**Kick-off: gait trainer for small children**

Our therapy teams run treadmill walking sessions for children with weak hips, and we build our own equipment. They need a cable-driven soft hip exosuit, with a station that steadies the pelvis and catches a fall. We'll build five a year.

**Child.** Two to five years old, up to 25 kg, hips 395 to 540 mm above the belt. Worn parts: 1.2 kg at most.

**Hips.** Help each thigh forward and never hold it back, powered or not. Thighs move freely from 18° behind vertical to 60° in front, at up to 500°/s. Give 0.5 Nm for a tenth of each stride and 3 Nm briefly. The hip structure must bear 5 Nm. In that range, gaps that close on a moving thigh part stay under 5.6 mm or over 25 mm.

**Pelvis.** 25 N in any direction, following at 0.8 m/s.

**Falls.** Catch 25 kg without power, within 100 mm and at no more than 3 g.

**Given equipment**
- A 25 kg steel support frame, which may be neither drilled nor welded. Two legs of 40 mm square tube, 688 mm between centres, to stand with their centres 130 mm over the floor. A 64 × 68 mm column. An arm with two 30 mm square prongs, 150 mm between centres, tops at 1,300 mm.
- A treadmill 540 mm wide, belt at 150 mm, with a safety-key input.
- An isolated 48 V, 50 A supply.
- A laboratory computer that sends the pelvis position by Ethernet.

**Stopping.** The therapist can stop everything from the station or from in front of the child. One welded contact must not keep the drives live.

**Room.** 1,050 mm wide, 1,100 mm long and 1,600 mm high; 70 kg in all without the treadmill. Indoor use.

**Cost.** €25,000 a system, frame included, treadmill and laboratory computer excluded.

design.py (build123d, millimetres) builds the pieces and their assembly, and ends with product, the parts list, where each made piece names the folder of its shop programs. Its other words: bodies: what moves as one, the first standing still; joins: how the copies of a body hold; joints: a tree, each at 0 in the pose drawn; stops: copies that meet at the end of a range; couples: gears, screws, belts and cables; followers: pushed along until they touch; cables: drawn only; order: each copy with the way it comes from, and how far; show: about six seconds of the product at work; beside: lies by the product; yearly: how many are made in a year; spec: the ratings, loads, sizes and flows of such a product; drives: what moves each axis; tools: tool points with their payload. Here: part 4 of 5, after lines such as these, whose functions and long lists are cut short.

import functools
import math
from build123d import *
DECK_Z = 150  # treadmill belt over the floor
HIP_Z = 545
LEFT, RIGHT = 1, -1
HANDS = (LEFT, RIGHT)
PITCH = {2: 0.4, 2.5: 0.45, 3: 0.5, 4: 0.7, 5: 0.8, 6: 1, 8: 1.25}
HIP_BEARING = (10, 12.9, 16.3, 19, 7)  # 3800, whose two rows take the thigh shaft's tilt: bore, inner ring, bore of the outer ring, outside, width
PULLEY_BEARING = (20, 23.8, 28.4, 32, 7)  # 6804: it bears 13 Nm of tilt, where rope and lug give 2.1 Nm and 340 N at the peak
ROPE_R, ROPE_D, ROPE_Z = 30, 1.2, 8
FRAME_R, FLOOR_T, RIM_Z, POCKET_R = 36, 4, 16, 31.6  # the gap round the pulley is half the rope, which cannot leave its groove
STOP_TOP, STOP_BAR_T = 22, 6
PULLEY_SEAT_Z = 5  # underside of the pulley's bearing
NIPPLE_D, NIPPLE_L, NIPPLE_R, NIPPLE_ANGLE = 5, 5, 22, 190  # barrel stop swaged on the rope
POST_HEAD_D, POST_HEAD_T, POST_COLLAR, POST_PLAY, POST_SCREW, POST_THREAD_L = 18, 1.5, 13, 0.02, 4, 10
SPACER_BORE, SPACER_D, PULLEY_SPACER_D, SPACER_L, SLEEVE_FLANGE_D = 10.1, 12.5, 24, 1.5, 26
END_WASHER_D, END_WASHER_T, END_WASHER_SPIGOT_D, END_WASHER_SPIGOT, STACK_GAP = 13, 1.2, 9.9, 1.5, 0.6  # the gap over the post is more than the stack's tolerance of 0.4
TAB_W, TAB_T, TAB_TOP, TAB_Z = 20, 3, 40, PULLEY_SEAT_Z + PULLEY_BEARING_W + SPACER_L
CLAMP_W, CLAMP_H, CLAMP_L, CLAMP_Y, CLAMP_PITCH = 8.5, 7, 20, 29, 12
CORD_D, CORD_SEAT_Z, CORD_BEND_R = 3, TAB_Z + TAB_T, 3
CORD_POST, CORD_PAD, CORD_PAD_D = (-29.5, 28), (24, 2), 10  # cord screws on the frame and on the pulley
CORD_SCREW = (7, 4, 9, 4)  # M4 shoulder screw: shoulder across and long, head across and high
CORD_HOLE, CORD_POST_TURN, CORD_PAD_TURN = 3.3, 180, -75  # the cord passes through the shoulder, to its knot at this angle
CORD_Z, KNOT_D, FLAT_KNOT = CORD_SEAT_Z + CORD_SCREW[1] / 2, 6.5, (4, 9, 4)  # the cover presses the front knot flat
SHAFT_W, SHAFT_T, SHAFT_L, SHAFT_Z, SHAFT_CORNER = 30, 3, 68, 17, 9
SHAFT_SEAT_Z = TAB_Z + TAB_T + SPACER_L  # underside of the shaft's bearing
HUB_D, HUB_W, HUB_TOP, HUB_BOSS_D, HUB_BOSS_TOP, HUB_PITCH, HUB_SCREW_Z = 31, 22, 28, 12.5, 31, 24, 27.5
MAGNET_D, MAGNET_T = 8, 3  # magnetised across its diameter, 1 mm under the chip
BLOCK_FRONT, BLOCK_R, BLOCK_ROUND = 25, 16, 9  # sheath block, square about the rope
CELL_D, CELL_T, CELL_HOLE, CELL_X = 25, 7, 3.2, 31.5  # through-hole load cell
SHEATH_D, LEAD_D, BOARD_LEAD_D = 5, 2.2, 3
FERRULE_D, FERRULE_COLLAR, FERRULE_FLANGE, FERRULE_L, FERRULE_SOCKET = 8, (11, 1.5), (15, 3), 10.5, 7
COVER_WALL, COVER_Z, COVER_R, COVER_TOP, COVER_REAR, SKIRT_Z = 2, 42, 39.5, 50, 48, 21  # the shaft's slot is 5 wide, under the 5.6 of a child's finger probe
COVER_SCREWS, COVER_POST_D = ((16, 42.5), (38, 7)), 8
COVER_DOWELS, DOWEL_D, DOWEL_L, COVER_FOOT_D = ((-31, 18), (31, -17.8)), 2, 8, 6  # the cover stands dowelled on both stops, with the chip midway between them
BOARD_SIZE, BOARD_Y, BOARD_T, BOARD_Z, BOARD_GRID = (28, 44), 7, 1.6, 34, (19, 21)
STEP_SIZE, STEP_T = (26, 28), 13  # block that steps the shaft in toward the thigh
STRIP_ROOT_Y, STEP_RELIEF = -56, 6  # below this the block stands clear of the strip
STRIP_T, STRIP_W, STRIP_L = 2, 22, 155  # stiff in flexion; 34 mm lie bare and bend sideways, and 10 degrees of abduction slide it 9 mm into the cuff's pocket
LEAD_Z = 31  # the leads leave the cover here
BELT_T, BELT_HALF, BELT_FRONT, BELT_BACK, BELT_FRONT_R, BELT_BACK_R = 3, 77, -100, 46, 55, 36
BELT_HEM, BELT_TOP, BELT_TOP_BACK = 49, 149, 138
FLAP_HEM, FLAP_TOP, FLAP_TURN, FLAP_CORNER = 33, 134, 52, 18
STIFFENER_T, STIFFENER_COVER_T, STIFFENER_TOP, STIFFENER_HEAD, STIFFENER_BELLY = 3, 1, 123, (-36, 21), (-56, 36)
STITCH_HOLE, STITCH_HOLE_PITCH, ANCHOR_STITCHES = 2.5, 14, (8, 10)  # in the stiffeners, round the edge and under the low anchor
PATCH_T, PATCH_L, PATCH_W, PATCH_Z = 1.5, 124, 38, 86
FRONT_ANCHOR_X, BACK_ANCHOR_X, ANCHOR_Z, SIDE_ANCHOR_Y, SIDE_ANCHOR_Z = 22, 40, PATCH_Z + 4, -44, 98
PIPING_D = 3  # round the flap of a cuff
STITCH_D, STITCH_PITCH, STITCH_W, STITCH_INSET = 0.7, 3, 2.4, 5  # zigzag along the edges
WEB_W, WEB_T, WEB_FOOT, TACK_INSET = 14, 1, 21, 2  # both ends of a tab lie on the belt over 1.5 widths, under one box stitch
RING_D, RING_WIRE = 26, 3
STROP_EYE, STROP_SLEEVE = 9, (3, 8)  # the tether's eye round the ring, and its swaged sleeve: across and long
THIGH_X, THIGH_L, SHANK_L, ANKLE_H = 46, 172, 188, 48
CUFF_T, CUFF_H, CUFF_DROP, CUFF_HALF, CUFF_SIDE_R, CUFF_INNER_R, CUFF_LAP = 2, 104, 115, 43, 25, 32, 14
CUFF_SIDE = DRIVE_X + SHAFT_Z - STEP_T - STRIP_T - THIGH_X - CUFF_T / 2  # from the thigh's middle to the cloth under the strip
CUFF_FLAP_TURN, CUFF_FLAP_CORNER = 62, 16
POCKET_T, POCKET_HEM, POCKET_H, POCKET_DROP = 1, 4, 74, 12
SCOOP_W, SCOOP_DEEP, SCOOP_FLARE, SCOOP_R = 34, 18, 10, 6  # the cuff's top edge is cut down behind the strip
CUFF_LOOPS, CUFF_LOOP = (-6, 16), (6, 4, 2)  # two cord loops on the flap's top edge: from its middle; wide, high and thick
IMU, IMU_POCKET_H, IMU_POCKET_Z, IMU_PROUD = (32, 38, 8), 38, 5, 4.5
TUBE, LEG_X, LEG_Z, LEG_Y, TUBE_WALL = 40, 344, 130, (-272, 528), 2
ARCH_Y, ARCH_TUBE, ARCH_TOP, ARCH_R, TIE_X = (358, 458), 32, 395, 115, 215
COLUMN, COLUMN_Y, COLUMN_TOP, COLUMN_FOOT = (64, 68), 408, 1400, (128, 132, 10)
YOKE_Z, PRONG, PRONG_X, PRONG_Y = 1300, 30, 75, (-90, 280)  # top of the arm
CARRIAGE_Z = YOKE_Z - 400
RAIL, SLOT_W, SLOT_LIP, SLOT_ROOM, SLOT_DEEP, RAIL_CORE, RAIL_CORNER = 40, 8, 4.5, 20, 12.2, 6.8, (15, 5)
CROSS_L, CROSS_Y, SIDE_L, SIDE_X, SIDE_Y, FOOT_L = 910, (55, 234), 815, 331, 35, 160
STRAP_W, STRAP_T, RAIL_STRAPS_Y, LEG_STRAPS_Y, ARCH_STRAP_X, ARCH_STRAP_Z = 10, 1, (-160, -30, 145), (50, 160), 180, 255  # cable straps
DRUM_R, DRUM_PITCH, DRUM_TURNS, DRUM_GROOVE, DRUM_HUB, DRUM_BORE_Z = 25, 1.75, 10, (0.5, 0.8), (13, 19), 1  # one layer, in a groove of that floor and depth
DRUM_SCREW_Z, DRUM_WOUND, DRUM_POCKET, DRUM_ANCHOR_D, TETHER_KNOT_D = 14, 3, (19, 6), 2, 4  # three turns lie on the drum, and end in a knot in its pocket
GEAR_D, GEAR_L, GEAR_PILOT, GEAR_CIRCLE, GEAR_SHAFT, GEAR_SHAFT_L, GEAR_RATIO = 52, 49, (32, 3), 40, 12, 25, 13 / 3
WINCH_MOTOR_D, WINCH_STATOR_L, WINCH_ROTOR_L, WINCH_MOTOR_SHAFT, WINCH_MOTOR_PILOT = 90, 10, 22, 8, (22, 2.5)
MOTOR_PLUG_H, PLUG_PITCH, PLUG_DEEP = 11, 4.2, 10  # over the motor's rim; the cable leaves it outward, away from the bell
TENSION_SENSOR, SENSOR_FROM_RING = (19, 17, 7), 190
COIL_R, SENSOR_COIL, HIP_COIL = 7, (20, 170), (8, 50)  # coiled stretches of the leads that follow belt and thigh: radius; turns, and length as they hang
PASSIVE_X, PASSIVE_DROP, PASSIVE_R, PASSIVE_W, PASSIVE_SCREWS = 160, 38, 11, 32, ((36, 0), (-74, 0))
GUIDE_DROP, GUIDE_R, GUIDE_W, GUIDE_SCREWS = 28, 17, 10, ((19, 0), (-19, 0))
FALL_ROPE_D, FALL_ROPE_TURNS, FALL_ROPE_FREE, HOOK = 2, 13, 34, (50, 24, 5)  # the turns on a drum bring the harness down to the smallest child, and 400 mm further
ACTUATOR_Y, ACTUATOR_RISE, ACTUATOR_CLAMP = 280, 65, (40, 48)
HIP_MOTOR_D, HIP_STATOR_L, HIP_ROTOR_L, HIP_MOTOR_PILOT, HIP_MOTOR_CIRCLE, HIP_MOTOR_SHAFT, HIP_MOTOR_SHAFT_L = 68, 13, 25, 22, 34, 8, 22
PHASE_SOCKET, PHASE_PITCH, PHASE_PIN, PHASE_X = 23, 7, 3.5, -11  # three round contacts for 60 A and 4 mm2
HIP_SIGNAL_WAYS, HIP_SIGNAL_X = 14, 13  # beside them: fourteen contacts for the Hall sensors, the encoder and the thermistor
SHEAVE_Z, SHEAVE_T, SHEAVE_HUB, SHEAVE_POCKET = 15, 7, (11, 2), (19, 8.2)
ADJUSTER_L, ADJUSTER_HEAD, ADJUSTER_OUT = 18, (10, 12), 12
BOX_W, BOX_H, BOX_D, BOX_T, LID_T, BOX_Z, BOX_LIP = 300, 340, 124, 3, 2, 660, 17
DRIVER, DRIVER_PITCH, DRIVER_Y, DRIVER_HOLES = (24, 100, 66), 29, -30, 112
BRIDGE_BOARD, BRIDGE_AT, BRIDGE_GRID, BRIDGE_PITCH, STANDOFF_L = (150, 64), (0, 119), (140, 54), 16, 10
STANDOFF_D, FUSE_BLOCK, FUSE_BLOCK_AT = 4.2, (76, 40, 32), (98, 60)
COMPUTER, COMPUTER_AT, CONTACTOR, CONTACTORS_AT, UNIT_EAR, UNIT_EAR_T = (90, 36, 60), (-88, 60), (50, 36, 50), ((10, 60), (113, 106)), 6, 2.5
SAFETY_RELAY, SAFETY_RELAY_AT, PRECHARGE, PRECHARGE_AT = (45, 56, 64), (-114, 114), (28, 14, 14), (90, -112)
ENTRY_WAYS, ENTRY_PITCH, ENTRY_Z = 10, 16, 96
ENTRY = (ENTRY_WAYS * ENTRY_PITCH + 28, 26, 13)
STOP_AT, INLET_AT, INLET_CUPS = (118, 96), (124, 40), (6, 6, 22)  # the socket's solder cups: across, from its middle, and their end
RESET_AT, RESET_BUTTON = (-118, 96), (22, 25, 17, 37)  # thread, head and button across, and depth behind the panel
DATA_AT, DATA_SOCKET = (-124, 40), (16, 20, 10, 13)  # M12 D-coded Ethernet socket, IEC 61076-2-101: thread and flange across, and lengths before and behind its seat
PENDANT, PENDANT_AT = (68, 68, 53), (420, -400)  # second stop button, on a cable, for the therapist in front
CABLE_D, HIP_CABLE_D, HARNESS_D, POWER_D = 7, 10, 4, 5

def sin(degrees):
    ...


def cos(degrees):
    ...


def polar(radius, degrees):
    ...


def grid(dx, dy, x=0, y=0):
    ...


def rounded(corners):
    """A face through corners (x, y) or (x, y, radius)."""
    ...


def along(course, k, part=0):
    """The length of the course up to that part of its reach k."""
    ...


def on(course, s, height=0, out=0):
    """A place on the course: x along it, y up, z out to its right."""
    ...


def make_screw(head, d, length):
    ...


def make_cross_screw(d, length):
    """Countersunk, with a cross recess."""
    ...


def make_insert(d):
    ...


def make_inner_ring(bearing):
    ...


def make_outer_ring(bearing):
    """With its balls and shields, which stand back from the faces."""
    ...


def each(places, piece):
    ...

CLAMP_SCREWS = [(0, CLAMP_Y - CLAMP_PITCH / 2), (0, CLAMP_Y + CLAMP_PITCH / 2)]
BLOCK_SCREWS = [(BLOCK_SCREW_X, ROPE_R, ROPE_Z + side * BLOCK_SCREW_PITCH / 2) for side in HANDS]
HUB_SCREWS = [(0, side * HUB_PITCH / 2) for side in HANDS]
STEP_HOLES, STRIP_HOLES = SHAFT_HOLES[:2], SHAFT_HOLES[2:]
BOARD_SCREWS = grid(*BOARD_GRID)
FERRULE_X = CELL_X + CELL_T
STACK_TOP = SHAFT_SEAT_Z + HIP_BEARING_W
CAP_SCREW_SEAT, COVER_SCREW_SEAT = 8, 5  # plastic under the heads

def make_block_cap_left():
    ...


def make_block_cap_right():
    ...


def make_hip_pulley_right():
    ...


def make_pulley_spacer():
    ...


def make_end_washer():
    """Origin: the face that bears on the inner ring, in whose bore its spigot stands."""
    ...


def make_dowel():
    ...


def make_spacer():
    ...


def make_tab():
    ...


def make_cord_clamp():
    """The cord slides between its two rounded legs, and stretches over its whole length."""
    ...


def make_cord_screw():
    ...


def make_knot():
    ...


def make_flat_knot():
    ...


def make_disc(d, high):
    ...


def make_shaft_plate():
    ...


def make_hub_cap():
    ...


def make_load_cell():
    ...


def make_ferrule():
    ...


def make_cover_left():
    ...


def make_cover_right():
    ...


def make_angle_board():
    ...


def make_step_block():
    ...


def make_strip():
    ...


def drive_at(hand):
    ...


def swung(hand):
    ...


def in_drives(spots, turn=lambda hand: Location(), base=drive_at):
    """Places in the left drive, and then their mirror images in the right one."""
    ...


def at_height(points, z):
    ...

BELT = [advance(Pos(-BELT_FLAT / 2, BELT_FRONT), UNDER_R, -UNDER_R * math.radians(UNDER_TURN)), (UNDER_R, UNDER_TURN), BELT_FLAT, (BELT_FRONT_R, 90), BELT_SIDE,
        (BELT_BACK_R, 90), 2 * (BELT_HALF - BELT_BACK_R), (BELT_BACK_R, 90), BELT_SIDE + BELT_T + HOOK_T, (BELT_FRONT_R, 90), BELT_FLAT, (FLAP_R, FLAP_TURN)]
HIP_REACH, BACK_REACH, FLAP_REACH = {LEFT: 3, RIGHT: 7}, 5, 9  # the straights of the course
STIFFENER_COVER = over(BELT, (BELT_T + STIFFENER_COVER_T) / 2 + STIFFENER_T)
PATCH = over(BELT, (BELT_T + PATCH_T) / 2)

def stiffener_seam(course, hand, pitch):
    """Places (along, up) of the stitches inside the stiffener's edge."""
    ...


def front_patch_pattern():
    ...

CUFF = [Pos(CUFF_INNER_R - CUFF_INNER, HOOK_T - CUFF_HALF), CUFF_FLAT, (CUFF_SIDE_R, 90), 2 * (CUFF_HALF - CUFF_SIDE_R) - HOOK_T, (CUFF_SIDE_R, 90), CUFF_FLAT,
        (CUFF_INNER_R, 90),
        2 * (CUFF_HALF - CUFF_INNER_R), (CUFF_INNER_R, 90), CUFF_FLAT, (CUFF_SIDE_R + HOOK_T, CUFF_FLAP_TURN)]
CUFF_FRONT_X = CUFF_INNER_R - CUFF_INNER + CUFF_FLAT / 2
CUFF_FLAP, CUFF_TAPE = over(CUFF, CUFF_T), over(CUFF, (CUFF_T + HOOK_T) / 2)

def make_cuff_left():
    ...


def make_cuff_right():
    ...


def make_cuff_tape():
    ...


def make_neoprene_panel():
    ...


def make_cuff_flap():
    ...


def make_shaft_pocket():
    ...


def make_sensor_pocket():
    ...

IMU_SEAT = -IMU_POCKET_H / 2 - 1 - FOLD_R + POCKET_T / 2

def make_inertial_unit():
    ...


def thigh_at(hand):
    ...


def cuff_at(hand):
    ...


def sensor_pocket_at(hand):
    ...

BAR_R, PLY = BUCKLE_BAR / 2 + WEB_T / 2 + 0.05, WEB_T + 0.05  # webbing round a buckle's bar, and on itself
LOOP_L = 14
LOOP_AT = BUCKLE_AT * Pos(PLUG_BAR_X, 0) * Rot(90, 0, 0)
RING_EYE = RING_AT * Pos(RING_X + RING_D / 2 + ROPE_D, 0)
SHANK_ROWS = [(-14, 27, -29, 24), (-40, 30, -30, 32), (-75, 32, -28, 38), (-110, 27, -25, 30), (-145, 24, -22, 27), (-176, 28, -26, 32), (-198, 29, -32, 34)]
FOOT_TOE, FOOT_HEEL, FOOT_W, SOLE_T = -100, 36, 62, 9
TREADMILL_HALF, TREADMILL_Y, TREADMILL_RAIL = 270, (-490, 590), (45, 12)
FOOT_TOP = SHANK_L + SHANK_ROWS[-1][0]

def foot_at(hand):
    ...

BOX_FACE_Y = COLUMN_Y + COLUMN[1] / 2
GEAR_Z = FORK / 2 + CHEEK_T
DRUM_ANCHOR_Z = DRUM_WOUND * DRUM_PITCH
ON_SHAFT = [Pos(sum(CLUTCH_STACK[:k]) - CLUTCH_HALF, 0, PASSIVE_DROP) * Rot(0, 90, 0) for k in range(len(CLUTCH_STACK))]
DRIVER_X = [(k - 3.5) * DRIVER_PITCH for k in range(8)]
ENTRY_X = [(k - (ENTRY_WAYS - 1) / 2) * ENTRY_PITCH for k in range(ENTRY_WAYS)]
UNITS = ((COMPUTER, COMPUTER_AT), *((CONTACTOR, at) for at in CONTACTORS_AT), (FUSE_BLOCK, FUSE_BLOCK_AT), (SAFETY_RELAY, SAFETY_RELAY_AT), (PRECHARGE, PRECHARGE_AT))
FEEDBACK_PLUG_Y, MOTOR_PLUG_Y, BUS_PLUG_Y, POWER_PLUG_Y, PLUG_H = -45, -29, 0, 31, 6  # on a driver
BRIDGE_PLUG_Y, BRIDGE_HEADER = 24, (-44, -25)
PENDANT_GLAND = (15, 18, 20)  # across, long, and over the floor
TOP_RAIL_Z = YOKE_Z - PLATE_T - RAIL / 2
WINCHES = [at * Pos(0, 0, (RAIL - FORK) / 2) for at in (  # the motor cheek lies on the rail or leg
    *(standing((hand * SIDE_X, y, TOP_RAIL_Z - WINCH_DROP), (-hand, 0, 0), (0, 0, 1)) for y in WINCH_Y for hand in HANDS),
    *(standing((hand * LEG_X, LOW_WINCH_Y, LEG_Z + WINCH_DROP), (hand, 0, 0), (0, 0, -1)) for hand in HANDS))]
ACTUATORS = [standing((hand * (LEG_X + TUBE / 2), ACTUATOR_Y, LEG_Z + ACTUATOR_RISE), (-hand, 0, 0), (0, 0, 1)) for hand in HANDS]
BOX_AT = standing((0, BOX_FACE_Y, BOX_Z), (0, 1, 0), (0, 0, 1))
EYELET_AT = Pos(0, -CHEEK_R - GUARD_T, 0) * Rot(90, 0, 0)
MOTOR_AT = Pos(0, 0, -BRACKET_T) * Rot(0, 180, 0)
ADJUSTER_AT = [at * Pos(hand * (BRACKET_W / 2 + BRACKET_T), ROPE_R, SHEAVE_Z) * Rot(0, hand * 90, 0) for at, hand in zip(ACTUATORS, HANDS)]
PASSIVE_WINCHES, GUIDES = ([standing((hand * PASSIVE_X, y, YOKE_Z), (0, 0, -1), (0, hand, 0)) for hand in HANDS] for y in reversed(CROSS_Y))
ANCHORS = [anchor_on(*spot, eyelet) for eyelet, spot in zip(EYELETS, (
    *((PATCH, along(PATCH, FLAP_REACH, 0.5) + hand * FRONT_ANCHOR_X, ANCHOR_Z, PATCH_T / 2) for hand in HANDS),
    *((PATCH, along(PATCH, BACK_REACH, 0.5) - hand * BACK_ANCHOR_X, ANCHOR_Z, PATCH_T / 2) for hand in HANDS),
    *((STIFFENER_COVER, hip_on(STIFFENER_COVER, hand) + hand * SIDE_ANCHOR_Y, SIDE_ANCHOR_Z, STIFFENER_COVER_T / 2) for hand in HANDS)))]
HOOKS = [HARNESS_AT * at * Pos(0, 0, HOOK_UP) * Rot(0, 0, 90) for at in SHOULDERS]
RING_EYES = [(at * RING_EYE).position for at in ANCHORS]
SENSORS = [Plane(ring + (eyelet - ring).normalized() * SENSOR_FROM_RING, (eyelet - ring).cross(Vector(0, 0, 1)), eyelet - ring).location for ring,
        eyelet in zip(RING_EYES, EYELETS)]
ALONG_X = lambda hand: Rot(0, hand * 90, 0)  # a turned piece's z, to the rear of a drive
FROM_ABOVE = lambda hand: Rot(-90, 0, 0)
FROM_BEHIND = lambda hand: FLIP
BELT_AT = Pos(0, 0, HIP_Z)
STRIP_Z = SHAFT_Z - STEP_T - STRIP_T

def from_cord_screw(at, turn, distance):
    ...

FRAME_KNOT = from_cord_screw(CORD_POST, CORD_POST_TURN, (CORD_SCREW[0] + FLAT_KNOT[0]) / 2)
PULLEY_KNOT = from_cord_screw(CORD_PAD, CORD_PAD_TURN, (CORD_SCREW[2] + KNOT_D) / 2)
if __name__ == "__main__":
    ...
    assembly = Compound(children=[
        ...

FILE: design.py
        swung(RIGHT) * make_hip_pulley_right(),  # Hip pulley right-1
        *each(in_drives([(*polar(NIPPLE_R, NIPPLE_ANGLE), ROPE_Z - NIPPLE_L / 2)], base=swung), make_disc(NIPPLE_D, NIPPLE_L)),  # Rope stop
        *each(in_drives([(0, 0, PULLEY_SEAT_Z)]), make_inner_ring(PULLEY_BEARING)),  # Pulley bearing inner
        *each(in_drives([(0, 0, PULLEY_SEAT_Z)]), make_outer_ring(PULLEY_BEARING)),  # Pulley bearing outer
        *each(in_drives([(0, 0, TAB_Z - SPACER_L)]), make_pulley_spacer()),  # Pulley spacer
        *each(in_drives([(0, 0, TAB_Z + TAB_T)]), make_spacer()),  # Spacer
        *each(in_drives([(0, 0, TAB_Z)]), make_tab()),  # Tab
        *each(in_drives([(0, CLAMP_Y, TAB_Z + TAB_T)]), make_cord_clamp()),  # Cord clamp
        *each(in_drives([(*CLAMP_SCREWS[0], TAB_Z + TAB_T + CLAMP_H)]), make_screw("button", 3, 10)),  # Clamp screw
        *each(in_drives([(*CLAMP_SCREWS[1], TAB_Z + TAB_T + CLAMP_H)]), make_screw("button", 3, 14)),  # Tab screw
        *each(in_drives([(*CLAMP_SCREWS[1], TAB_Z)]), make_insert(3)),  # Tab insert
        *each(in_drives([(*CORD_POST, CORD_SEAT_Z)]), make_insert(4)),  # Frame cord insert
        *each(in_drives([(*CORD_POST, CORD_SEAT_Z)], lambda hand: Rot(0, 0, hand * CORD_POST_TURN)), make_cord_screw()),  # Frame cord screw
        *each(in_drives([FRAME_KNOT]), make_flat_knot()),  # Frame cord knot
        *each(in_drives([(*CORD_PAD, CORD_SEAT_Z)], base=swung), make_insert(4)),  # Pulley cord insert
        *each(in_drives([(*CORD_PAD, CORD_SEAT_Z)], lambda hand: Rot(0, 0, hand * CORD_PAD_TURN), swung), make_cord_screw()),  # Pulley cord screw
        *each(in_drives([PULLEY_KNOT], base=swung), make_knot()),  # Pulley cord knot
        *each(in_drives([(CELL_X, ROPE_R, ROPE_Z)], lambda hand: ALONG_X(hand) * Rot(0, 0, 90 - hand * 90)), make_load_cell()),  # Load cell
        *each(in_drives([(FERRULE_X, ROPE_R, ROPE_Z)], ALONG_X), make_ferrule()),  # Ferrule
        drive_at(LEFT) * make_block_cap_left(),  # Block cap left-1
        drive_at(RIGHT) * make_block_cap_right(),  # Block cap right-1
        *each(in_drives(BLOCK_SCREWS, FROM_ABOVE), make_insert(2.5)),  # Block insert
        *each(in_drives([(x, y + CAP_SCREW_SEAT, z) for x, y, z in BLOCK_SCREWS], FROM_ABOVE), make_screw("cap", 2.5, 12)),  # Block screw
        *each(in_drives([(0, 0, SHAFT_Z)], base=swung), make_shaft_plate()),  # Shaft plate
        *each(in_drives([(0, 0, SHAFT_SEAT_Z)]), make_inner_ring(HIP_BEARING)),  # Shaft bearing inner
        *each(in_drives([(0, 0, SHAFT_SEAT_Z)]), make_outer_ring(HIP_BEARING)),  # Shaft bearing outer
        *each(in_drives([(0, 0, STACK_TOP)]), make_end_washer()),  # End washer
        *each(in_drives([(0, 0, STACK_TOP + END_WASHER_T)]), make_screw("sunk", POST_SCREW, 12)),  # Post screw
        *each(in_drives([(0, 0, 0)], base=swung), make_hub_cap()),  # Hub cap
        *each(in_drives(at_height(HUB_SCREWS, HUB_SCREW_Z), base=swung), make_cross_screw(2.5, 10)),  # Hub screw
        *each(in_drives([(0, 0, HUB_BOSS_TOP - MAGNET_T)]), make_disc(MAGNET_D, MAGNET_T)),  # Magnet
        *each(in_drives([(0, 0, SHAFT_Z - STEP_T)], base=swung), make_step_block()),  # Step block
        *each(in_drives([(0, 0, STRIP_Z)], base=swung), make_strip()),  # Thigh strip
        *each(in_drives(at_height(STRIP_HOLES, STRIP_Z), FROM_BEHIND, swung), make_screw("button", 3, 18)),  # Strip screw
        *each(in_drives(at_height(STEP_HOLES, SHAFT_Z - STEP_T + STEP_RELIEF), FROM_BEHIND, swung), make_screw("button", 3, 10)),  # Step screw
        drive_at(LEFT) * make_cover_left(),  # Cover left-1
        drive_at(RIGHT) * make_cover_right(),  # Cover right-1
        *each(in_drives(at_height(COVER_SCREWS, RIM_Z), FROM_BEHIND), make_insert(3)),  # Cover insert
        *each(in_drives(at_height(COVER_DOWELS, STOP_TOP - DOWEL_L / 2)), make_dowel()),  # Cover dowel
        *each(in_drives(at_height(COVER_SCREWS, RIM_Z - COVER_SCREW_SEAT), FROM_BEHIND), make_screw("cap", 3, 10)),  # Cover screw
        *each(in_drives([(0, 0, BOARD_Z)]), make_angle_board()),  # Angle board
        *each(in_drives(at_height(BOARD_SCREWS, BOARD_Z + BOARD_T), FROM_BEHIND), make_insert(2)),  # Board insert
        *each(in_drives(at_height(BOARD_SCREWS, BOARD_Z), FROM_BEHIND), make_screw("button", 2, 5)),  # Board screw
        cuff_at(LEFT) * make_cuff_left(),  # Cuff left-1
        cuff_at(RIGHT) * make_cuff_right(),  # Cuff right-1
        *each(map(cuff_at, HANDS), make_neoprene_panel()),  # Neoprene panel
        *each(map(cuff_at, HANDS), make_cuff_flap()),  # Cuff flap
        *each(map(cuff_at, HANDS), make_cuff_tape()),  # Cuff tape
        *each([cuff_at(hand) * Pos(CUFF_SIDE + CUFF_T / 2, 0, -hand * POCKET_DROP) * Rot(0, 0, 90) for hand in HANDS], make_shaft_pocket()),  # Shaft pocket
        *each(map(sensor_pocket_at, HANDS), make_sensor_pocket()),  # Sensor pocket
        *each(map(sensor_pocket_at, HANDS), make_inertial_unit()),  # Inertial unit
    ])


# Cables
SIDE = {LEFT: "left", RIGHT: "right"}
WINCH_NAMES = [f"{row} {SIDE[hand]} winch" for row in ("front", "rear", "low") for hand in HANDS]
X, Y, Z = Vector(1, 0, 0), Vector(0, 1, 0), Vector(0, 0, 1)
BLUE, BLACK, GREY, ALUMINIUM = "#8a9cbc plastic", "#231e1e fabric", "#3b3b38 fabric", "aluminium 6061-T6"


def spot(at, x=0, y=0, z=0):
    return (at * Pos(x, y, z)).position


def way(at, x=0, y=0, z=0):
    return (spot(at, x, y, z) - at.position).normalized()


def figures(vector):
    return [round(v, 4) + 0 for v in vector]


def cable(d, finish, points):
    return {"d": d, "finish": finish, "through": [[body, figures(at), figures(Vector(toward).normalized())] for body, at, toward in points]}


def runs(corners, radius):
    """Straight runs through corners on the frame, with bends of that radius."""
    points = [Vector(at) for at in corners]
    found = [("frame", points[0], points[1] - points[0])]
    for k in range(1, len(points) - 1):
        a, b = points[k] - points[k - 1], points[k + 1] - points[k]
        back = min(radius * math.tan(math.radians(a.get_angle(b)) / 2) + 0.5, a.length * (0.95 if k == 1 else 0.48),
                b.length * (0.95 if k == len(points) - 2 else 0.48))
        found += [("frame", points[k] - a.normalized() * back, a), ("frame", points[k] + b.normalized() * back, b)]
    return [*found, ("frame", points[-1], points[-1] - points[-2])]


def wound(body, at, radius, angles, z0, z1, hand=LEFT):
    """Points of a rope round the z axis."""
    sense = math.copysign(1, angles[-1] - angles[0])
    return [(body, spot(at, hand * radius * cos(a), radius * sin(a), z0 + (z1 - z0) * k / (len(angles) - 1)), way(at, -hand * sense * sin(a), sense * cos(a)))
            for k, a in enumerate(angles)]


def coiled(body, end, toward, coil):
    """Points of a lead's coiled stretch, with its straight tails; it lies along toward, and ends there."""
    (turns, long), tail = coil, 2 * COIL_R
    at, rise = Plane(Vector(end) - toward.normalized() * (long + tail), z_dir=toward).location, long / (2 * math.pi * COIL_R * turns)
    helix = [(body, spot(at, *polar(COIL_R, 90 * k), long * k / (4 * turns)), way(at, *polar(1, 90 * k + 90), rise)) for k in range(4 * turns + 1)]
    return [(body, spot(at, COIL_R, -0.8 * tail, -tail), toward), *helix, (body, spot(at, COIL_R, 0.8 * tail, long + tail), toward)]


def in_drive(hand, body, at, *points):
    return [(body, spot(at(hand), hand * x, y, z), way(at(hand), hand * u, v, w)) for (x, y, z), (u, v, w) in points]


def bowden_curve(hand):
    """The hanging part of the sheath, which is 720 long in all and lined with PTFE."""
    return [("pelvis", Vector(hand * 104, 182, 530), Vector(hand * 0.2, 0.85, -0.5)), ("frame", Vector(hand * 150, 230, 425), Vector(hand * 0.45, -0.15, -0.88)),
            ("frame", Vector(hand * 222, 148, 322), Vector(hand * 0.5, -0.7, -0.5)), ("frame", Vector(hand * 305, 82, 252), Vector(hand * 0.8, 0.1, -0.58)),
            ("frame", Vector(hand * 346, 145, 227), Vector(hand * 0.15, 0.98, -0.1))]


def sheath_points(hand, adjuster):
    return [*in_drive(hand, "pelvis", drive_at, ((FERRULE_X + FERRULE_L - FERRULE_SOCKET, ROPE_R, ROPE_Z), (1, 0, 0)),
            ((FERRULE_X + FERRULE_L + 4, ROPE_R, ROPE_Z), (1, 0, 0))), *bowden_curve(hand),
            *(("frame", spot(adjuster, z=ADJUSTER_OUT + z), Y) for z in (ADJUSTER_HEAD[1] + 4, 3))]


def hip_rope(hand, actuator, adjuster):
    pulley, rotor, stop = f"{SIDE[hand]} pulley", f"{SIDE[hand]} motor", lambda hand: swung(hand) * Rot(0, 0, hand * NIPPLE_ANGLE)
    return cable(ROPE_D, "steel", [
        *in_drive(hand, pulley, stop, ((NIPPLE_R + NIPPLE_D / 2, 0, ROPE_Z), (1, 0, 0))), *wound(pulley, swung(hand), ROPE_R, (NIPPLE_ANGLE - 14, 150, 125),
            ROPE_Z, ROPE_Z, hand),
        *in_drive(hand, "pelvis", drive_at, ((0, ROPE_R, ROPE_Z), (1, 0, 0))), *sheath_points(hand, adjuster),
        ("frame", spot(actuator, 0, ROPE_R, SHEAVE_Z), Y), *wound(rotor, actuator, ROPE_R, (130, 170, 210, 245, 265), SHEAVE_Z, SHEAVE_Z, hand),
        (rotor, spot(actuator, 0, 3 - ROPE_R, SHEAVE_Z), Z), (rotor, spot(actuator, 0, -SHEAVE_POCKET[0], SHEAVE_Z), Z)])


def return_cord(hand):
    through = lambda at, turn, way: [(from_cord_screw(at, turn, -way * k * CORD_SCREW[0] / 2), (way * cos(turn), way * sin(turn), 0)) for k in (1, -1)]
    first, last = through(CORD_POST, CORD_POST_TURN, -1), through(CORD_PAD, CORD_PAD_TURN, 1)
    return cable(CORD_D, "black fabric", [
        *in_drive(hand, "pelvis", drive_at, (FRAME_KNOT, first[0][1]), *first, ((-CLAMP_W / 2, CLAMP_Y, CORD_Z), (1, 0, 0)),
            ((CLAMP_W / 2, CLAMP_Y, CORD_Z), (1, 0, 0)), ((TAB_W / 2, CLAMP_Y - 3, CORD_Z), (0.7, -0.7, 0))),
        *in_drive(hand, f"{SIDE[hand]} pulley", swung, *last, (PULLEY_KNOT, last[0][1]))])


def tether(name, winch, anchor, ring, sensor):
    """A steel strop from its eye in the ring to the sensor; on to the drum it is braided UHMWPE line of 1,500 N, which bears the bend at the eyelet."""
    toward = way(sensor, z=1)
    turns = wound(name, winch, DRUM_R, range(-45, DRUM_WOUND * 360 - 134, 45), DRUM_PITCH / 8, DRUM_ANCHOR_Z - DRUM_PITCH / 8)
    turns += wound(name, winch, DRUM_R, (250, 264), DRUM_ANCHOR_Z - DRUM_PITCH / 18, DRUM_ANCHOR_Z)
    wire, throat = anchor * RING_EYE * Pos(-ROPE_D - RING_WIRE / 2, 0) * Rot(90, 0, 0), ring + toward * STROP_EYE
    eye = [("pelvis", throat, -toward), *wound("pelvis", wire, (RING_WIRE + ROPE_D) / 2, (90, 180, 270), 0, 0), ("pelvis", throat, toward)]
    return [cable(ROPE_D, "steel", [*eye, ("pelvis", spot(sensor, z=-SENSOR_END), toward)]),
            cable(STROP_SLEEVE[0], "aluminium", [("pelvis", throat + toward * s, toward) for s in (0, STROP_SLEEVE[1])]),
            cable(ROPE_D, "#2a2f9a fabric", [("pelvis", spot(sensor, z=SENSOR_END), toward),
                ("frame", spot(winch * EYELET_AT, z=12) + (spot(winch * EYELET_AT) - toward * 12 - spot(winch * EYELET_AT, z=12)) * 0.7, toward),
                                    ("frame", spot(winch * EYELET_AT, z=-0.5), way(winch, y=1)), *turns,
                                    *((name, spot(winch, 0, -r, DRUM_ANCHOR_Z), way(winch, y=1)) for r in (DRUM_R - 2, DRUM_POCKET[0] + 1))])]


def fall_rope(hand, winch, hook):
    drum = Plane(spot(winch * ON_SHAFT[2], z=PASSIVE_W / 2), Y, X).location
    sheave = Plane((hand * PASSIVE_X, CROSS_Y[0], YOKE_Z - GUIDE_DROP), Y, X).location
    toward, half = way(hook, z=-1), hand * FALL_ROPE_TURNS * FALL_ROPE_D / 2
    return cable(FALL_ROPE_D, "steel", [*wound(f"{SIDE[hand]} passive drum", drum, PASSIVE_R, range(90 - 360 * FALL_ROPE_TURNS, 91, 45), half, -half),
            *wound("frame", sheave, GUIDE_R, (90, 135, 180), 0, 0), ("frame", spot(hook, z=FALL_ROPE_FREE - 8), toward), ("harness", spot(hook, z=HOOK[2]), toward)])


def sewn(body, place, course, out, corners, pitch, width=0):
    """Points along a line of a pattern; with a width, in a zigzag."""
    seam = Wire([edge for edge in rounded(corners).edges() if (edge.center() - (Vector(corners[0][:2]) + Vector(corners[-1][:2])) / 2).length > 0.1])
    count, points = round(seam.length / pitch), []
    for k in range(count + 1):
        toward = seam % (k / count)
        flat = seam @ (k / count) + toward.cross(Z) * (-1) ** k * width / 2
        at = place * on(course, flat.X, flat.Y, out)
        points.append((body, at.position, way(at, toward.X, toward.Y)))
    return points


def belt_seam(corners):
    return cable(STITCH_D, "light grey fabric", sewn("pelvis", BELT_AT, BELT, (BELT_T + STITCH_D) / 2, corners, STITCH_PITCH, STITCH_W))


def quilted(body, place, course, out, line, finish="dark grey fabric"):
    """A plain row of stitches through places (along, up) of a pattern."""
    flat = [Vector(a) + (Vector(b) - Vector(a)) * (k / count) for a, b in zip(line, line[1:]) for count in [math.ceil(math.dist(a, b) / 8)] for k in range(count)]
    points = [(place * on(course, at.X, at.Y, out + STITCH_D / 2)).position for at in (*flat, Vector(line[-1]))]
    return cable(STITCH_D, finish, [(body, at, points[min(k + 1, len(points) - 1)] - points[max(k - 1, 0)]) for k, at in enumerate(points)])


def belt_quilting():
    """Across the flap, round its patch, and round the stiffeners above the drives."""
    middle, end, low, high = along(BELT, FLAP_REACH, 0.5), along(BELT, -1, 1) - 2 * STITCH_INSET, FLAP_HEM + 2 * STITCH_INSET, FLAP_TOP - 2 * STITCH_INSET
    under, above, tip = PATCH_Z - PATCH_W / 2 - 1, PATCH_Z + PATCH_W / 2 + 1, middle + PATCH_L / 2 - 23
    flap = [*([(middle + s, a), (middle + s, b)] for s in (0, -FRONT_ANCHOR_X) for a, b in ((low, under), (above, high))),
            [(tip, above - 6), (end, high)], [(tip - 6, under + 2), (end - 4, low + 4)], [(middle + 8, low), (tip - 8, under)]]
    rim, centre = front_patch_pattern().outer_wire().offset_2d(-STITCH_INSET / 2), along(PATCH, FLAP_REACH, 0.5)
    patch = [[((rim @ (k / 36)).X, (rim @ (k / 36)).Y) for k in range(37)], [(centre, under + 3), (centre, above - 3)]]
    sides = [stiffener_seam(STIFFENER_COVER, hand, STITCH_HOLE_PITCH / 2) for hand in HANDS]
    sides = [seam[k:] + seam[:k] for seam in sides for k in [seam.index(min(seam, key=lambda at: at[1]))]]
    return [*(quilted("pelvis", BELT_AT, BELT, BELT_T / 2, line) for line in flap),
            *(quilted("pelvis", BELT_AT, PATCH, PATCH_T / 2, line, "black fabric") for line in patch),
            *(quilted("pelvis", BELT_AT, STIFFENER_COVER, STIFFENER_COVER_T / 2, [at for at in seam if at[1] > BELT_HEM], "black fabric") for seam in sides)]


def cuff_quilting(hand):
    """Rows down the outer side, and the flap's middle seam above and below the pocket."""
    top, middle, body = CUFF_H / 2 - STITCH_INSET, along(CUFF_FLAP, 8, 0.5), f"{SIDE[hand]} thigh"
    rows = [[(s, -hand * top), (s, hand * (top - SCOOP_DEEP))] for s in (along(CUFF, 1, part) for part in (0.76, 0.86, 0.96))]
    seam = [[(middle, hand * (IMU_POCKET_Z + side * (IMU_POCKET_H / 2 + 6))), (middle, hand * side * (top - 2))] for side in HANDS]
    return [*(quilted(body, cuff_at(hand), CUFF, CUFF_T / 2, line) for line in rows), *(quilted(body, cuff_at(hand), CUFF_FLAP, CUFF_T / 2, line) for line in seam)]


def anchor_stitches(anchor):
    """The box and cross through both plies of the tab's foot, and three bar tacks across the ring's loop."""
    def seam(at, height, corners):
        points = [spot(at, x, height + STITCH_D / 2, z) for x, z in corners]
        return cable(STITCH_D, "dark grey fabric", [("pelvis", a + (b - a) * part, b - a) for a, b in zip(points, points[1:]) for part in (0.05, 0.95)])
    box, half = grid(WEB_FOOT - 2 * TACK_INSET, WEB_W - 2 * TACK_INSET, -WEB_FOOT / 2), WEB_W / 2 - TACK_INSET / 2
    return [seam(anchor, PLY + WEB_T, [box[k] for k in (0, 1, 3, 2, 0, 3, 1, 2)]),
            seam(anchor * LOOP_AT, BAR_R + PLY + WEB_T / 2, [(LOOP_L / 2 + (k - 1.5) * TACK_INSET, half * (-1) ** k) for k in range(4)])]


def cuff_loops(hand):
    (wide, high, thick), body, top = CUFF_LOOP, f"{SIDE[hand]} thigh", CUFF_H / 2
    at = lambda s, up: (cuff_at(hand) * on(CUFF_FLAP, along(CUFF_FLAP, 8, 0.5) + s, hand * (top + up))).position
    rise = at(0, 1) - at(0, 0)
    return [cable(thick, BLACK, [(body, at(s - wide / 2, 0), rise), (body, at(s, high), at(s + 1, 0) - at(s, 0)), (body, at(s + wide / 2, 0), -rise)]) for s in CUFF_LOOPS]


def toe_strap(hand):
    """It holds up the mannequin's foot."""
    toe, ankle = (spot(foot_at(hand), 0, y, z) for y, z in ((FOOT_TOE + 22, SOLE_T - ANKLE_H + 16), (SHANK_ROWS[-1][2] + 5, FOOT_TOP + 10)))
    return cable(5, "#6b5a4c fabric", [(f"{SIDE[hand]} shank", at, ankle - toe) for at in (toe, ankle)])


def flap_edge(hand, d, inset, finish):
    root, end, half, corner = along(CUFF_FLAP, 7, 0.45), along(CUFF_FLAP, -1, 1) - inset, CUFF_H / 2 - inset, CUFF_FLAP_CORNER - inset
    return cable(d, finish, sewn(f"{SIDE[hand]} thigh", cuff_at(hand), CUFF_FLAP, (CUFF_T + d) / 2,
            [(root, -half), (end, -half, corner), (end, half, corner), (root, half)], 2 * STITCH_PITCH))


def in_box(*points):
    return [spot(BOX_AT, *at) for at in points]


SENSOR_END = TENSION_SENSOR[0] / 2 + 8
DRIVER_TOP = BOX_T + DRIVER[2] + PLUG_H
COMPUTER_TOP, CONTACTOR_TOP, FUSE_TOP, RELAY_TOP = (BOX_T + size[2] for size in (COMPUTER, CONTACTOR, FUSE_BLOCK, SAFETY_RELAY))
BRIDGE_TOP = STANDOFF_L + BOARD_T + PLUG_H
LOOM_Z = BOX_D - 10  # cables cross the box here
PLUG_Z = GEAR_Z + GEAR_L + WINCH_STATOR_L  # middle of a winch motor's plug
LANE, UNDER_STRAP = CABLE_D + 1, CABLE_D / 2 + 0.25
ARCH_LANES = (10, 1.5, -5, -10)  # hip motor, winch motor, harness and lead, across the arch's back


def slot(hand, k):
    """The box's x runs toward the child's right."""
    return k if hand == LEFT else 7 - k


def through_entry(hand, lane, wall):
    """The lanes count from the outside in; the outermost, -1, is for the stop circuit."""
    x = ENTRY_X[slot(hand, lane) + 1]
    return in_box((x, wall * (BOX_H / 2 + ENTRY[2] + 28), ENTRY_Z), (x, wall * (BOX_H / 2 - 35), ENTRY_Z))


def to_driver(hand, k):
    x, y = DRIVER_X[slot(hand, k)], DRIVER_Y + MOTOR_PLUG_Y
    return in_box((x, y, LOOM_Z), (x, y, DRIVER_TOP))


def to_bridge(hand, k):
    x, y = BRIDGE_AT[0] + (slot(hand, k) - 3.5) * BRIDGE_PITCH, BRIDGE_AT[1] + BRIDGE_PLUG_Y
    return in_box((x, y, ENTRY_Z - 30), (x, y, BRIDGE_TOP))


def up_the_arch(hand, lane, d=CABLE_D):
    """From beside the leg, up the back of the rear arch and into the box from below."""
    off, y = ARCH_LANES[lane], ARCH_Y[1] + ARCH_TUBE / 2 + d / 2 + 0.25
    middle = ARCH_R - ARCH_TUBE / 2
    bend = [(hand * (LEG_X - middle + (middle + off) * cos(a) / cos(15)), y, ARCH_TOP - ARCH_R + (middle + off) * sin(a) / cos(15)) for a in (15, 45, 75)]
    return [(hand * (LEG_X + 44), y - 50, 140 + lane * LANE), (hand * (LEG_X + 40), y + 8, 168 + lane * LANE), (hand * (LEG_X + off), y, ARCH_STRAP_Z - 28), *bend,
            (hand * (130 - 2 * lane * LANE), y, ARCH_TOP - ARCH_TUBE / 2 + off), *through_entry(hand, lane, -1)]


def along_the_leg(hand, lane):
    """On its outer face, and between the screws of the hip actuator's bracket."""
    z = LEG_Z + (lane - 2) * CABLE_D / 2
    return [(hand * (LEG_X + TUBE / 2 + out), y, z) for out, y in ((UNDER_STRAP, LEG_STRAPS_Y[0] - 35), (UNDER_STRAP, LEG_STRAPS_Y[1] + 25),
            (2 * LANE, ACTUATOR_Y - 45), (2 * LANE, ACTUATOR_Y + 60))]


def along_the_rail(hand, lane, strap=0):
    return [(hand * (SIDE_X - RAIL / 2 - UNDER_STRAP), y, TOP_RAIL_Z + (1 - lane) * CABLE_D / 2) for y in (RAIL_STRAPS_Y[strap] - 35, CROSS_Y[1] + 60 - 4 * lane)]


def down_the_column(hand, lane):
    """Behind the rear cross rail, along the yoke, down behind the carriage and into the box from above."""
    x, y, z = hand * (PRONG_X + (4.5 - lane) * LANE), PRONG_Y[1] + 16, TOP_RAIL_Z + LANE
    entry = through_entry(hand, lane, 1)
    return [(x, y, z), (x, COLUMN_Y + 30, z), (x, BOX_FACE_Y + 50, z - 90), (entry[0].X, BOX_FACE_Y + 40, CARRIAGE_Z + 90), *entry]


def signal_tail(socket, out, trunk):
    """The signal cores, from their own plug into the jacket of the motor's cable."""
    return cable(BOARD_LEAD_D, "black rubber", [("frame", socket, out), trunk])


def winch_cables(k):
    """The motor's cable with its encoder's tail, and the lead of the tension sensor.
    From the sensor to its first strap that lead has 880 mm in its coil, which draws in and out with about 1 N: it follows the belt from 145 mm up to 400 mm down."""
    hand, row, winch, sensor = HANDS[k % 2], k // 2, WINCHES[k], SENSORS[k]
    lug = WINCH_MOTOR_D / 2 + MOTOR_PLUG_H
    plug = [spot(winch, 0, lug + y, PLUG_Z) for y in (0, 28)]
    if row == 2:
        motor = [*plug, *along_the_leg(hand, 1), *up_the_arch(hand, 1), *to_driver(hand, 1)]
        lead = [*along_the_leg(hand, 3), *up_the_arch(hand, 3), *in_box((ENTRY_X[slot(hand, 3) + 1], COMPUTER_AT[1], ENTRY_Z)), *to_bridge(hand, 1)]
    elif row == 1:
        motor = [*plug, plug[1] - Y * 90, *down_the_column(hand, 1), *to_driver(hand, 3)]
        lead = [*along_the_rail(hand, 3, -1), *down_the_column(hand, 3), *to_bridge(hand, 3)]
    else:
        motor = [*plug, *along_the_rail(hand, 0), *down_the_column(hand, 0), *to_driver(hand, 2)]
        lead = [*along_the_rail(hand, 2), *down_the_column(hand, 2), *to_bridge(hand, 2)]
    start = spot(sensor, TENSION_SENSOR[1] / 2 - 3, 0, TENSION_SENSOR[0] / 2)
    clear = Vector(lead[0]) + (Vector(hand * 4, -12, 50) if row == 2 else Vector(-hand * 14, -6, -36))  # of the leg, or of the rail
    toward, trunk = (clear - start).normalized(), runs(motor, 3.5 * CABLE_D)
    coil = coiled("frame", clear - toward * 30, toward, SENSOR_COIL)
    return [cable(CABLE_D, "black rubber", trunk), signal_tail(spot(winch, 0, lug, GEAR_Z + GEAR_L - PLUG_DEEP / 2), way(winch, y=1), trunk[2]),
            cable(LEAD_D, "grey plastic", [("pelvis", start, way(sensor, z=1)), ("pelvis", start + (coil[0][1] - start).normalized() * 40, coil[0][1] - start), *coil,
                                           *runs([coil[-1][1], clear, *lead], 3.5 * CABLE_D)[2:]])]

def hip_cables(k):
    """The motor's cable with its signal tail; the leads of load cell, angle board and inertial unit; their harness along the sheath, and its two ends."""
    hand, actuator = HANDS[k], ACTUATORS[k]
    lug = HIP_MOTOR_D / 2 + MOTOR_PLUG_H
    plug = [spot(actuator * MOTOR_AT, PHASE_X, lug + y, HIP_STATOR_L + 3) for y in (0, 45)]
    arch = up_the_arch(hand, 0, HIP_CABLE_D)
    motor = runs([*plug, (plug[1].X, arch[4][1], plug[1].Z), *arch[4:], *to_driver(hand, 0)], 3.2 * HIP_CABLE_D)
    signals = signal_tail(spot(actuator * MOTOR_AT, HIP_SIGNAL_X, lug, HIP_STATOR_L + 3), Z, motor[2])
    tied = [(body, at + toward.cross(Vector(hand * 0.8, 0, 0.6)).cross(toward).normalized() * -(SHEATH_D + HARNESS_D) / 2, toward) for body, at, toward in bowden_curve(hand)[:-1]]
    rear, cell_x = (1, 0, 0), CELL_X + CELL_T / 2
    cell = in_drive(hand, "pelvis", drive_at, ((cell_x, ROPE_R, ROPE_Z + BLOCK_R + 1), (0, 0, 1)), ((cell_x + 7, ROPE_R, LEAD_Z + 1), rear),
            ((COVER_REAR + 3, ROPE_R, LEAD_Z + 1), rear))
    board_z, top = BOARD_Z + BOARD_T + 1.6, BOARD_Y + BOARD_SIZE[1] / 2
    angle = in_drive(hand, "pelvis", drive_at, ((0, top - 1, board_z), (0, 1, 0)), ((8, top + 7, board_z), rear), ((20, top + 6, board_z), (1, -0.2, 0)),
            ((COVER_REAR - 6, ROPE_R, LEAD_Z + 3.8), rear),
                     ((COVER_REAR + 3, ROPE_R, LEAD_Z + 3.8), rear))
    flap, side, low = -CUFF_HALF - 2.5 * CUFF_T, CUFF_SIDE + CUFF_T + STRIP_T + POCKET_T + LEAD_D, 16 - CUFF_DROP - CUFF_H / 2
    inertial = in_drive(hand, f"{SIDE[hand]} thigh", thigh_at, ((CUFF_FRONT_X + IMU[0] / 2 - 1.5, flap - 1, IMU_POCKET_Z - CUFF_DROP + IMU_SEAT), (0, 0, -1)),
                        ((CUFF_SIDE - 6, flap + 1, low), (0.8, 0.6, -0.2)), ((side, -12, low), (0, 1, 0)), ((side - 1, 22, low + 20), (0, 0, 1)),
                        ((side - 4, 24, CUFF_H / 2 - CUFF_DROP + 4), (-0.2, 0.4, 1)))
    loop = coiled("pelvis", (hand * 84, 148, HIP_Z - 22), Vector(hand * 0.1, 1, 0.35), HIP_COIL)  # 350 mm in the coil, for the hip's whole range
    splice = in_box((ENTRY_X[slot(hand, 2) + 1], COMPUTER_AT[1] - 24, ENTRY_Z + 4))[0]
    harness = [tied[-1][1] + tied[-1][2].normalized() * 12, (hand * (LEG_X + 44), LEG_STRAPS_Y[0] + 60, LEG_Z + 60), (hand * (LEG_X + 44), ACTUATOR_Y - 80, LEG_Z + 10),
            (hand * (LEG_X + 44), ACTUATOR_Y + 50, LEG_Z + 10), *up_the_arch(hand, 2), splice]
    port = [(COMPUTER_AT[0] + 26 + 10 * k, COMPUTER_AT[1] + 10, z) for z in (ENTRY_Z + 4, COMPUTER_TOP)]
    return [cable(HIP_CABLE_D, "black rubber", motor), signals, cable(LEAD_D, "#a09080 plastic", [*cell, tied[0]]),
            cable(BOARD_LEAD_D, "black plastic", [*angle, tied[0]]),
            cable(LEAD_D, "black plastic", [*inertial, *loop, tied[0]]), cable(HARNESS_D, "black plastic", [*tied, *runs(harness, 3.5 * CABLE_D)]),
            cable(LEAD_D, "grey plastic", runs([splice, *to_bridge(hand, 0)], 12)), cable(LEAD_D, "grey plastic", runs([splice, *in_box(*port)], 10))]


def box_wiring():
    (inlet_x, inlet_z), (cx, cy), (fx, fy) = INLET_AT, COMPUTER_AT, FUSE_BLOCK_AT
    inlet_y, lane, far = INLET_CUPS[2] - BOX_H / 2, BOX_W / 2 - 12, DRIVER_X[0]
    plus, minus, bus = (DRIVER_Y + y for y in (POWER_PLUG_Y + 5, POWER_PLUG_Y - 5, BUS_PLUG_Y))
    rail_z, header = DRIVER_TOP + POWER_D / 2, (BRIDGE_AT[0] + BRIDGE_HEADER[0], BRIDGE_AT[1] + BRIDGE_HEADER[1])
    from_inlet = lambda side: [(inlet_x, inlet_y + y, inlet_z + side * INLET_CUPS[1]) for y in (0, 45)]
    link = lambda a, b, z: [a, (*a[:2], z), (*b[:2], z), b]  # from terminal to terminal, at that height
    computer, first, second, fuse, relay, resistor = (lambda x, y, at=at, size=size: (at[0] + x, at[1] + y, BOX_T + size[2]) for size, at in UNITS)
    stop, reset = (lambda side, at=at, y=BOX_H / 2 - deep: [(at[0] + 5 * side, y - back, at[1]) for back in (0, 18)] for at, deep in ((STOP_AT, 40), (RESET_AT, RESET_BUTTON[3])))
    down = lambda terminal, z: [(*terminal[:2], z), terminal]
    splice, thin, data_y = in_stop_lane(LEFT)[0], BOARD_LEAD_D, BOX_T + DATA_SOCKET[3] - BOX_H / 2
    wires = [(POWER_D, "red plastic", [*from_inlet(1), (fx + 28, fy - 10, FUSE_TOP + 26), fuse(28, -10)]),  # socket to the main fuse
             (POWER_D, "red plastic", link(fuse(-30, -10), first(14, -10), CONTACTOR_TOP + 20)),  # main fuse to the first contactor
             (POWER_D, "red plastic", link(first(14, 6), second(-16, 10), CONTACTOR_TOP + 20)),  # on to the second
             (POWER_D, "red plastic", link(second(-16, -10), fuse(-30, 6), CONTACTOR_TOP + 20)),  # back to the branch fuses
             *((HARNESS_D if k in (0, 7) else thin, "red plastic", link(fuse(2, 16 - 4.5 * k), (x, plus, DRIVER_TOP), DRIVER_TOP + 15))
               for k, x in enumerate(DRIVER_X)),  # each to its driver
             (POWER_D, "blue plastic", [*from_inlet(-1), (lane, minus - 45, rail_z - 12), (lane, minus, rail_z), (far, minus, rail_z)]),  # their return
             (thin, "red plastic", link(fuse(-16, 16), computer(36, 14), COMPUTER_TOP + 16)),  # 2 A fuse to the computer
             (thin, "blue plastic", link(computer(-10, -12), (far, minus, DRIVER_TOP), DRIVER_TOP + 22)),  # its return
             (thin, "red plastic", link(fuse(-10, 16), relay(18, -22), RELAY_TOP + 16)),  # 2 A fuse to the safety relay and its outputs
             (thin, "blue plastic", link(relay(-18, -22), (far, minus, DRIVER_TOP), DRIVER_TOP + 26)),  # its return
             (thin, "yellow plastic", [*down(relay(18, 0), STOP_AT[1] + 12)[::-1], (STOP_AT[0] - 40, stop(-1)[1][1] - 12, STOP_AT[1] + 12),
                 (STOP_AT[0] - 5, stop(-1)[1][1] - 10, STOP_AT[1]), stop(-1)[0]]),  # both channels, from the relay to the stop button
             (thin, "yellow plastic", [*stop(1), (STOP_AT[0] + 5, fy, STOP_AT[1] + 4), (0, splice[1] + 16, STOP_AT[1] + 4), splice]),  # on to the pendant
             (thin, "yellow plastic", [splice, (cx + 8, cy, splice[2]), computer(8, 0)]),  # from the pendant to the computer's two watchdog contacts
             (thin, "yellow plastic", link(computer(-24, 12), relay(6, -10), RELAY_TOP + 12)),  # and back to the relay
             (thin, "white plastic", [*reset(-1), relay(RESET_AT[0] - 5 - SAFETY_RELAY_AT[0], 1)]),  # from the relay to the reset button
             (thin, "white plastic", [*reset(1), *down(first(-18, 12), RESET_AT[1])]),  # on through the mirror contact of the first contactor
             (thin, "white plastic", link(first(-4, 12), second(4, 12), CONTACTOR_TOP + 30)),  # and of the second
             (thin, "white plastic", link(second(14, 12), relay(18, 20), RELAY_TOP + 20)),  # back to the relay
             (thin, "orange plastic", link(relay(18, -12), first(-18, 2), RELAY_TOP + 22)),  # output 1 to the first coil
             (thin, "orange plastic", link(relay(-6, -22), computer(-2, 12), RELAY_TOP + 18)),  # output 2 to the computer's contact for a charged bus
             (thin, "orange plastic", link(computer(22, -8), second(4, -10), COMPUTER_TOP + 42)),  # on to the second coil
             (thin, "blue plastic", link(first(-18, -10), (DRIVER_X[3], minus, DRIVER_TOP), DRIVER_TOP + 22)),  # returns of the coils
             (thin, "blue plastic", link(second(16, -10), (DRIVER_X[7], minus, DRIVER_TOP), DRIVER_TOP + 22)),
             (thin, "orange plastic", link(relay(6, -22), resistor(-9, 0), LOOM_Z - 8)),  # output 3 to the precharge resistor
             (thin, "red plastic", link(resistor(9, 0), fuse(16, -16), DRIVER_TOP + 28)),  # on to the branch fuses
             (HARNESS_D, "violet plastic", [computer(-34, 0), (cx - 34, cy, rail_z + 8), (-lane, bus, DRIVER_TOP + HARNESS_D / 2),
                 (-far, bus, DRIVER_TOP + HARNESS_D / 2)]),  # CAN bus, with the drivers' logic supply
             (POWER_D, "green plastic", [(DATA_AT[0], y, DATA_AT[1]) for y in (data_y, cy - COMPUTER[1] / 2)]),  # Ethernet, from its socket to the computer
             (HARNESS_D, "grey plastic", link(computer(-14, 8), (*header, BRIDGE_TOP), COMPUTER_TOP + 18))]  # 5 V and SPI of the bridge board
    return [cable(d, finish, runs(in_box(*points), 3.2 * d)) for d, finish, points in wires]


def in_stop_lane(hand):
    """In the box, down between two drivers."""
    return [(-hand * (DRIVER_X[-1] - DRIVER_PITCH / 2), y, DRIVER_TOP + 9) for y in (DRIVER_Y + 55, DRIVER_Y - 65)]


def stop_cables():
    """To the pendant, and from the safety relay's output 4 to the treadmill's safety-key input."""
    (x, y), (kx, ky), floor, (_, long, high) = PENDANT_AT, SAFETY_RELAY_AT, HARNESS_D / 2, PENDANT_GLAND
    out = {hand: [*in_box(*in_stop_lane(hand)), *reversed(through_entry(hand, -1, -1))] for hand in HANDS}
    behind, gland, key = BOX_FACE_Y + ENTRY_Z + 20, y + PENDANT[1] / 2 + long, (TREADMILL_RAIL[0] / 2 - TREADMILL_HALF, TREADMILL_Y[1] - 30)
    pendant = [*out[LEFT], (LEG_X - 60, behind, ARCH_TOP - 60), (x + 10, behind, LEG_Z), (x + 10, behind - 60, floor), (x + 10, gland + 110, floor), (x, gland + 40, high),
               (x, gland, high)]
    treadmill = [*in_box((kx + 8, ky + 10, RELAY_TOP), (kx + 8, ky + 10, RELAY_TOP + 18), (kx + 60, ky - 20, RELAY_TOP + 26)), *out[RIGHT], (*key, DECK_Z + 110), (*key, DECK_Z + TREADMILL_RAIL[1])]
    return [cable(HARNESS_D, "black rubber", runs(route, 4 * HARNESS_D)) for route in (pendant, treadmill)]


FLAP_END = along(BELT, -1, 1) - STITCH_INSET
SEAMS = [[(along(BELT, 8, 0.2), FLAP_HEM + STITCH_INSET), (FLAP_END, FLAP_HEM + STITCH_INSET, FLAP_CORNER - STITCH_INSET),
        (FLAP_END, FLAP_TOP - STITCH_INSET, 2), (along(BELT, 8, 0.2), FLAP_TOP - STITCH_INSET + 1)],
         [(along(BELT, 2, 0.55), BELT_TOP - STITCH_INSET), (along(BELT, 3, 0.5), BELT_TOP - STITCH_INSET - 1), (along(BELT, BACK_REACH), BELT_TOP_BACK - STITCH_INSET)]]

# Supply rails
#   48 V, 50 A: from an isolated medical supply at the socket, through a 50 A fuse and two contactors in series (6 mm2), and a branch fuse to each driver: 15 A slow for a hip (4 mm2),
#     4 A slow for a winch (1.5 mm2). No mains enters the frame, so it has no earth.
#   48 V, 1.1 A: through a 2 A fuse ahead of the contactors, to the computer, the safety relay with coils and precharge, and the drivers' logic, so that the encoders go on counting after a stop.
#     The box sheds about 40 W through its tray and vents.
#   5 V, 1 A: from the computer to the bridge board (0.15 A) and the two inertial units (0.04 A each).
#   3.3 V, 0.3 A: from the computer to the two angle boards (0.02 A each).
# Hip motors: 2.8 A, 44 A peak for a fraction of a second, one hip at a time. Each has a hip driver, which holds the rms current to 2.8 A and trips on a thermistor in the winding,
#   and a hybrid cable through the lower entry: 3 x 4 mm2 from the driver's screw terminals to a 60 A plug, and Hall sensors, encoder and thermistor on a 14-way plug at each end.
# Winch motors: 2.3 A; their drivers can give no more than 5.3 A (180 N, under the sensor's 222 N). Each has a hybrid cable along rail and column, or leg and arch:
#   3 x 0.75 mm2 and Hall sensors to the 8-way plug, the encoder to the 10-way one. No axis has a brake.
# Host: the laboratory's computer, with its motion capture, plugs into the Ethernet socket. It sends the pelvis's place 100 times a second, and on it the therapist sets the forces
#   and starts the drives. The winches hold a tension and need no homing: their encoders are set from that place at the start, and then check it and the travel by themselves.
# Tension sensors and hip load cells: four-core leads to the bridge board's eight inputs, which the computer reads over SPI. A sound channel reads 0.8 V unloaded and 4.1 V at 180 N,
#   and 2.5 V on its bridge's middle. It counts as lost under 0.6 V (a short) or over 4.5 V (an open signal core, or the plug out), or with the middle outside 2 to 3 V (an open supply core).
# Angle boards (SSI) and inertial units (serial): through each hip's harness, along the Bowden sheath, to the computer.
# Stop circuit: two channels of the safety relay, each through one contact of the stop button, of the pendant and of the computer's watchdog. The watchdog opens on excess tension
#   or travel, a lost sensor, or 50 ms without the host. Outputs 1 and 2 hold the contactors, either of which cuts all eight drivers; 3 feeds the precharge; 4 is the treadmill's key.
#   After a stop the cords withdraw the lugs. The relay closes again only on the reset button, which is in series with both contactors' mirror contacts, so a welded one bars it.
#   The drivers' 3 mF then charge through 100 ohms (0.48 A), and the computer lets the second contactor close at 45 V. Nothing moves until the therapist starts it again.
# Fall support needs no power, and doesn't load the belt: each passive winch's rope is hooked on a shoulder of the harness, above the child's centre of mass, and set by hand with
#   30 to 50 mm of slack. Each slip clutch is set with a spring balance to 1.2 times the child's weight, 300 N for 25 kg: the catch is 2.4 g whatever the slack, and takes 35 mm of rope.
CABLES = [*(cable(SHEATH_D, "black plastic", sheath_points(hand, adjuster)) for hand, adjuster in zip(HANDS, ADJUSTER_AT)),
          *map(hip_rope, HANDS, ACTUATORS, ADJUSTER_AT), *map(return_cord, HANDS), *(part for unit in zip(WINCH_NAMES, WINCHES, ANCHORS, RING_EYES, SENSORS)
              for part in tether(*unit)),
          *map(fall_rope, HANDS, PASSIVE_WINCHES, HOOKS), *(lead for k in range(2) for lead in hip_cables(k)), *(lead for k in range(6) for lead in winch_cables(k)),
          *box_wiring(), *stop_cables(), *map(belt_seam, SEAMS), *belt_quilting(), *(seam for anchor in ANCHORS for seam in anchor_stitches(anchor)),
          *(row for hand in HANDS for row in (*cuff_quilting(hand), *cuff_loops(hand))), *map(toe_strap, HANDS),
          *(flap_edge(hand, *line) for hand in HANDS for line in ((PIPING_D, PIPING_D / 2, "#2e2929 fabric"), (STITCH_D, STITCH_INSET + 1, "dark grey fabric")))]


# The product
def copies(name, count, unit=0):
    """The copies of a piece in that unit, where each unit has count of them."""
    return [f"{name}-{unit * count + k + 1}" for k in range(count)]


def one(name, unit):
    return f"{name}-{unit + 1}"


def made(folder, material, finish, **more):
    return {"folder": folder, "material": material, "finish": finish, **more}


def bought(name, material, finish, grams, **more):
    return {"bought": name, "material": material, "finish": finish, "grams": round(grams, 2), **more}


def thread(d, start, toward, length, male=False, pitch=None):
    return {"male": male, "d": d, "pitch": pitch or PITCH[d], "from": figures(Vector(start)), "to": figures(Vector(start) + Vector(toward) * length)}


def put(names, toward=None, travel=40, **more):
    return {"put": [names] if isinstance(names, str) else names, **({"from": figures(toward), "travel": travel} if toward else {}), **more}


FRAME = "pediatric gait support frame with tilting yoke"
MANNEQUIN = "jointed toddler test mannequin"
HIP_MOTOR = "flat brushless motor 60 mm, 48 V 100 W, 0.32 Nm, 5 Nm peak, with Hall sensors, 1024-count encoder and thermistor, on a 3-pole 60 A and a 14-way socket"
WINCH_MOTOR = "flat brushless motor 90 mm, 48 V 90 W, 0.5 Nm, with Hall sensors and encoder, on an 8-way 9 A and a 10-way socket"
GEARHEAD = "planetary gearbox 52 mm, one stage, 4.3:1, 4 Nm, 6 Nm peak"
PASSIVE_WINCH = "hand winch with load brake, 500 N, and a slip clutch for 100 to 300 N"
GUIDE = "guide pulley 40 mm, plain bore, in its block, 1000 N"
FALL_HARNESS = "pediatric gait-training harness for 25 kg, with chest band, shoulder rings, leg loops and three buckles, proved to 2500 N"
RESET = "push button M22, stainless, momentary, flush, one make contact, 48 V 2 A"
DATA = "panel socket M12, D-coded, for Ethernet, rear mount in M16"
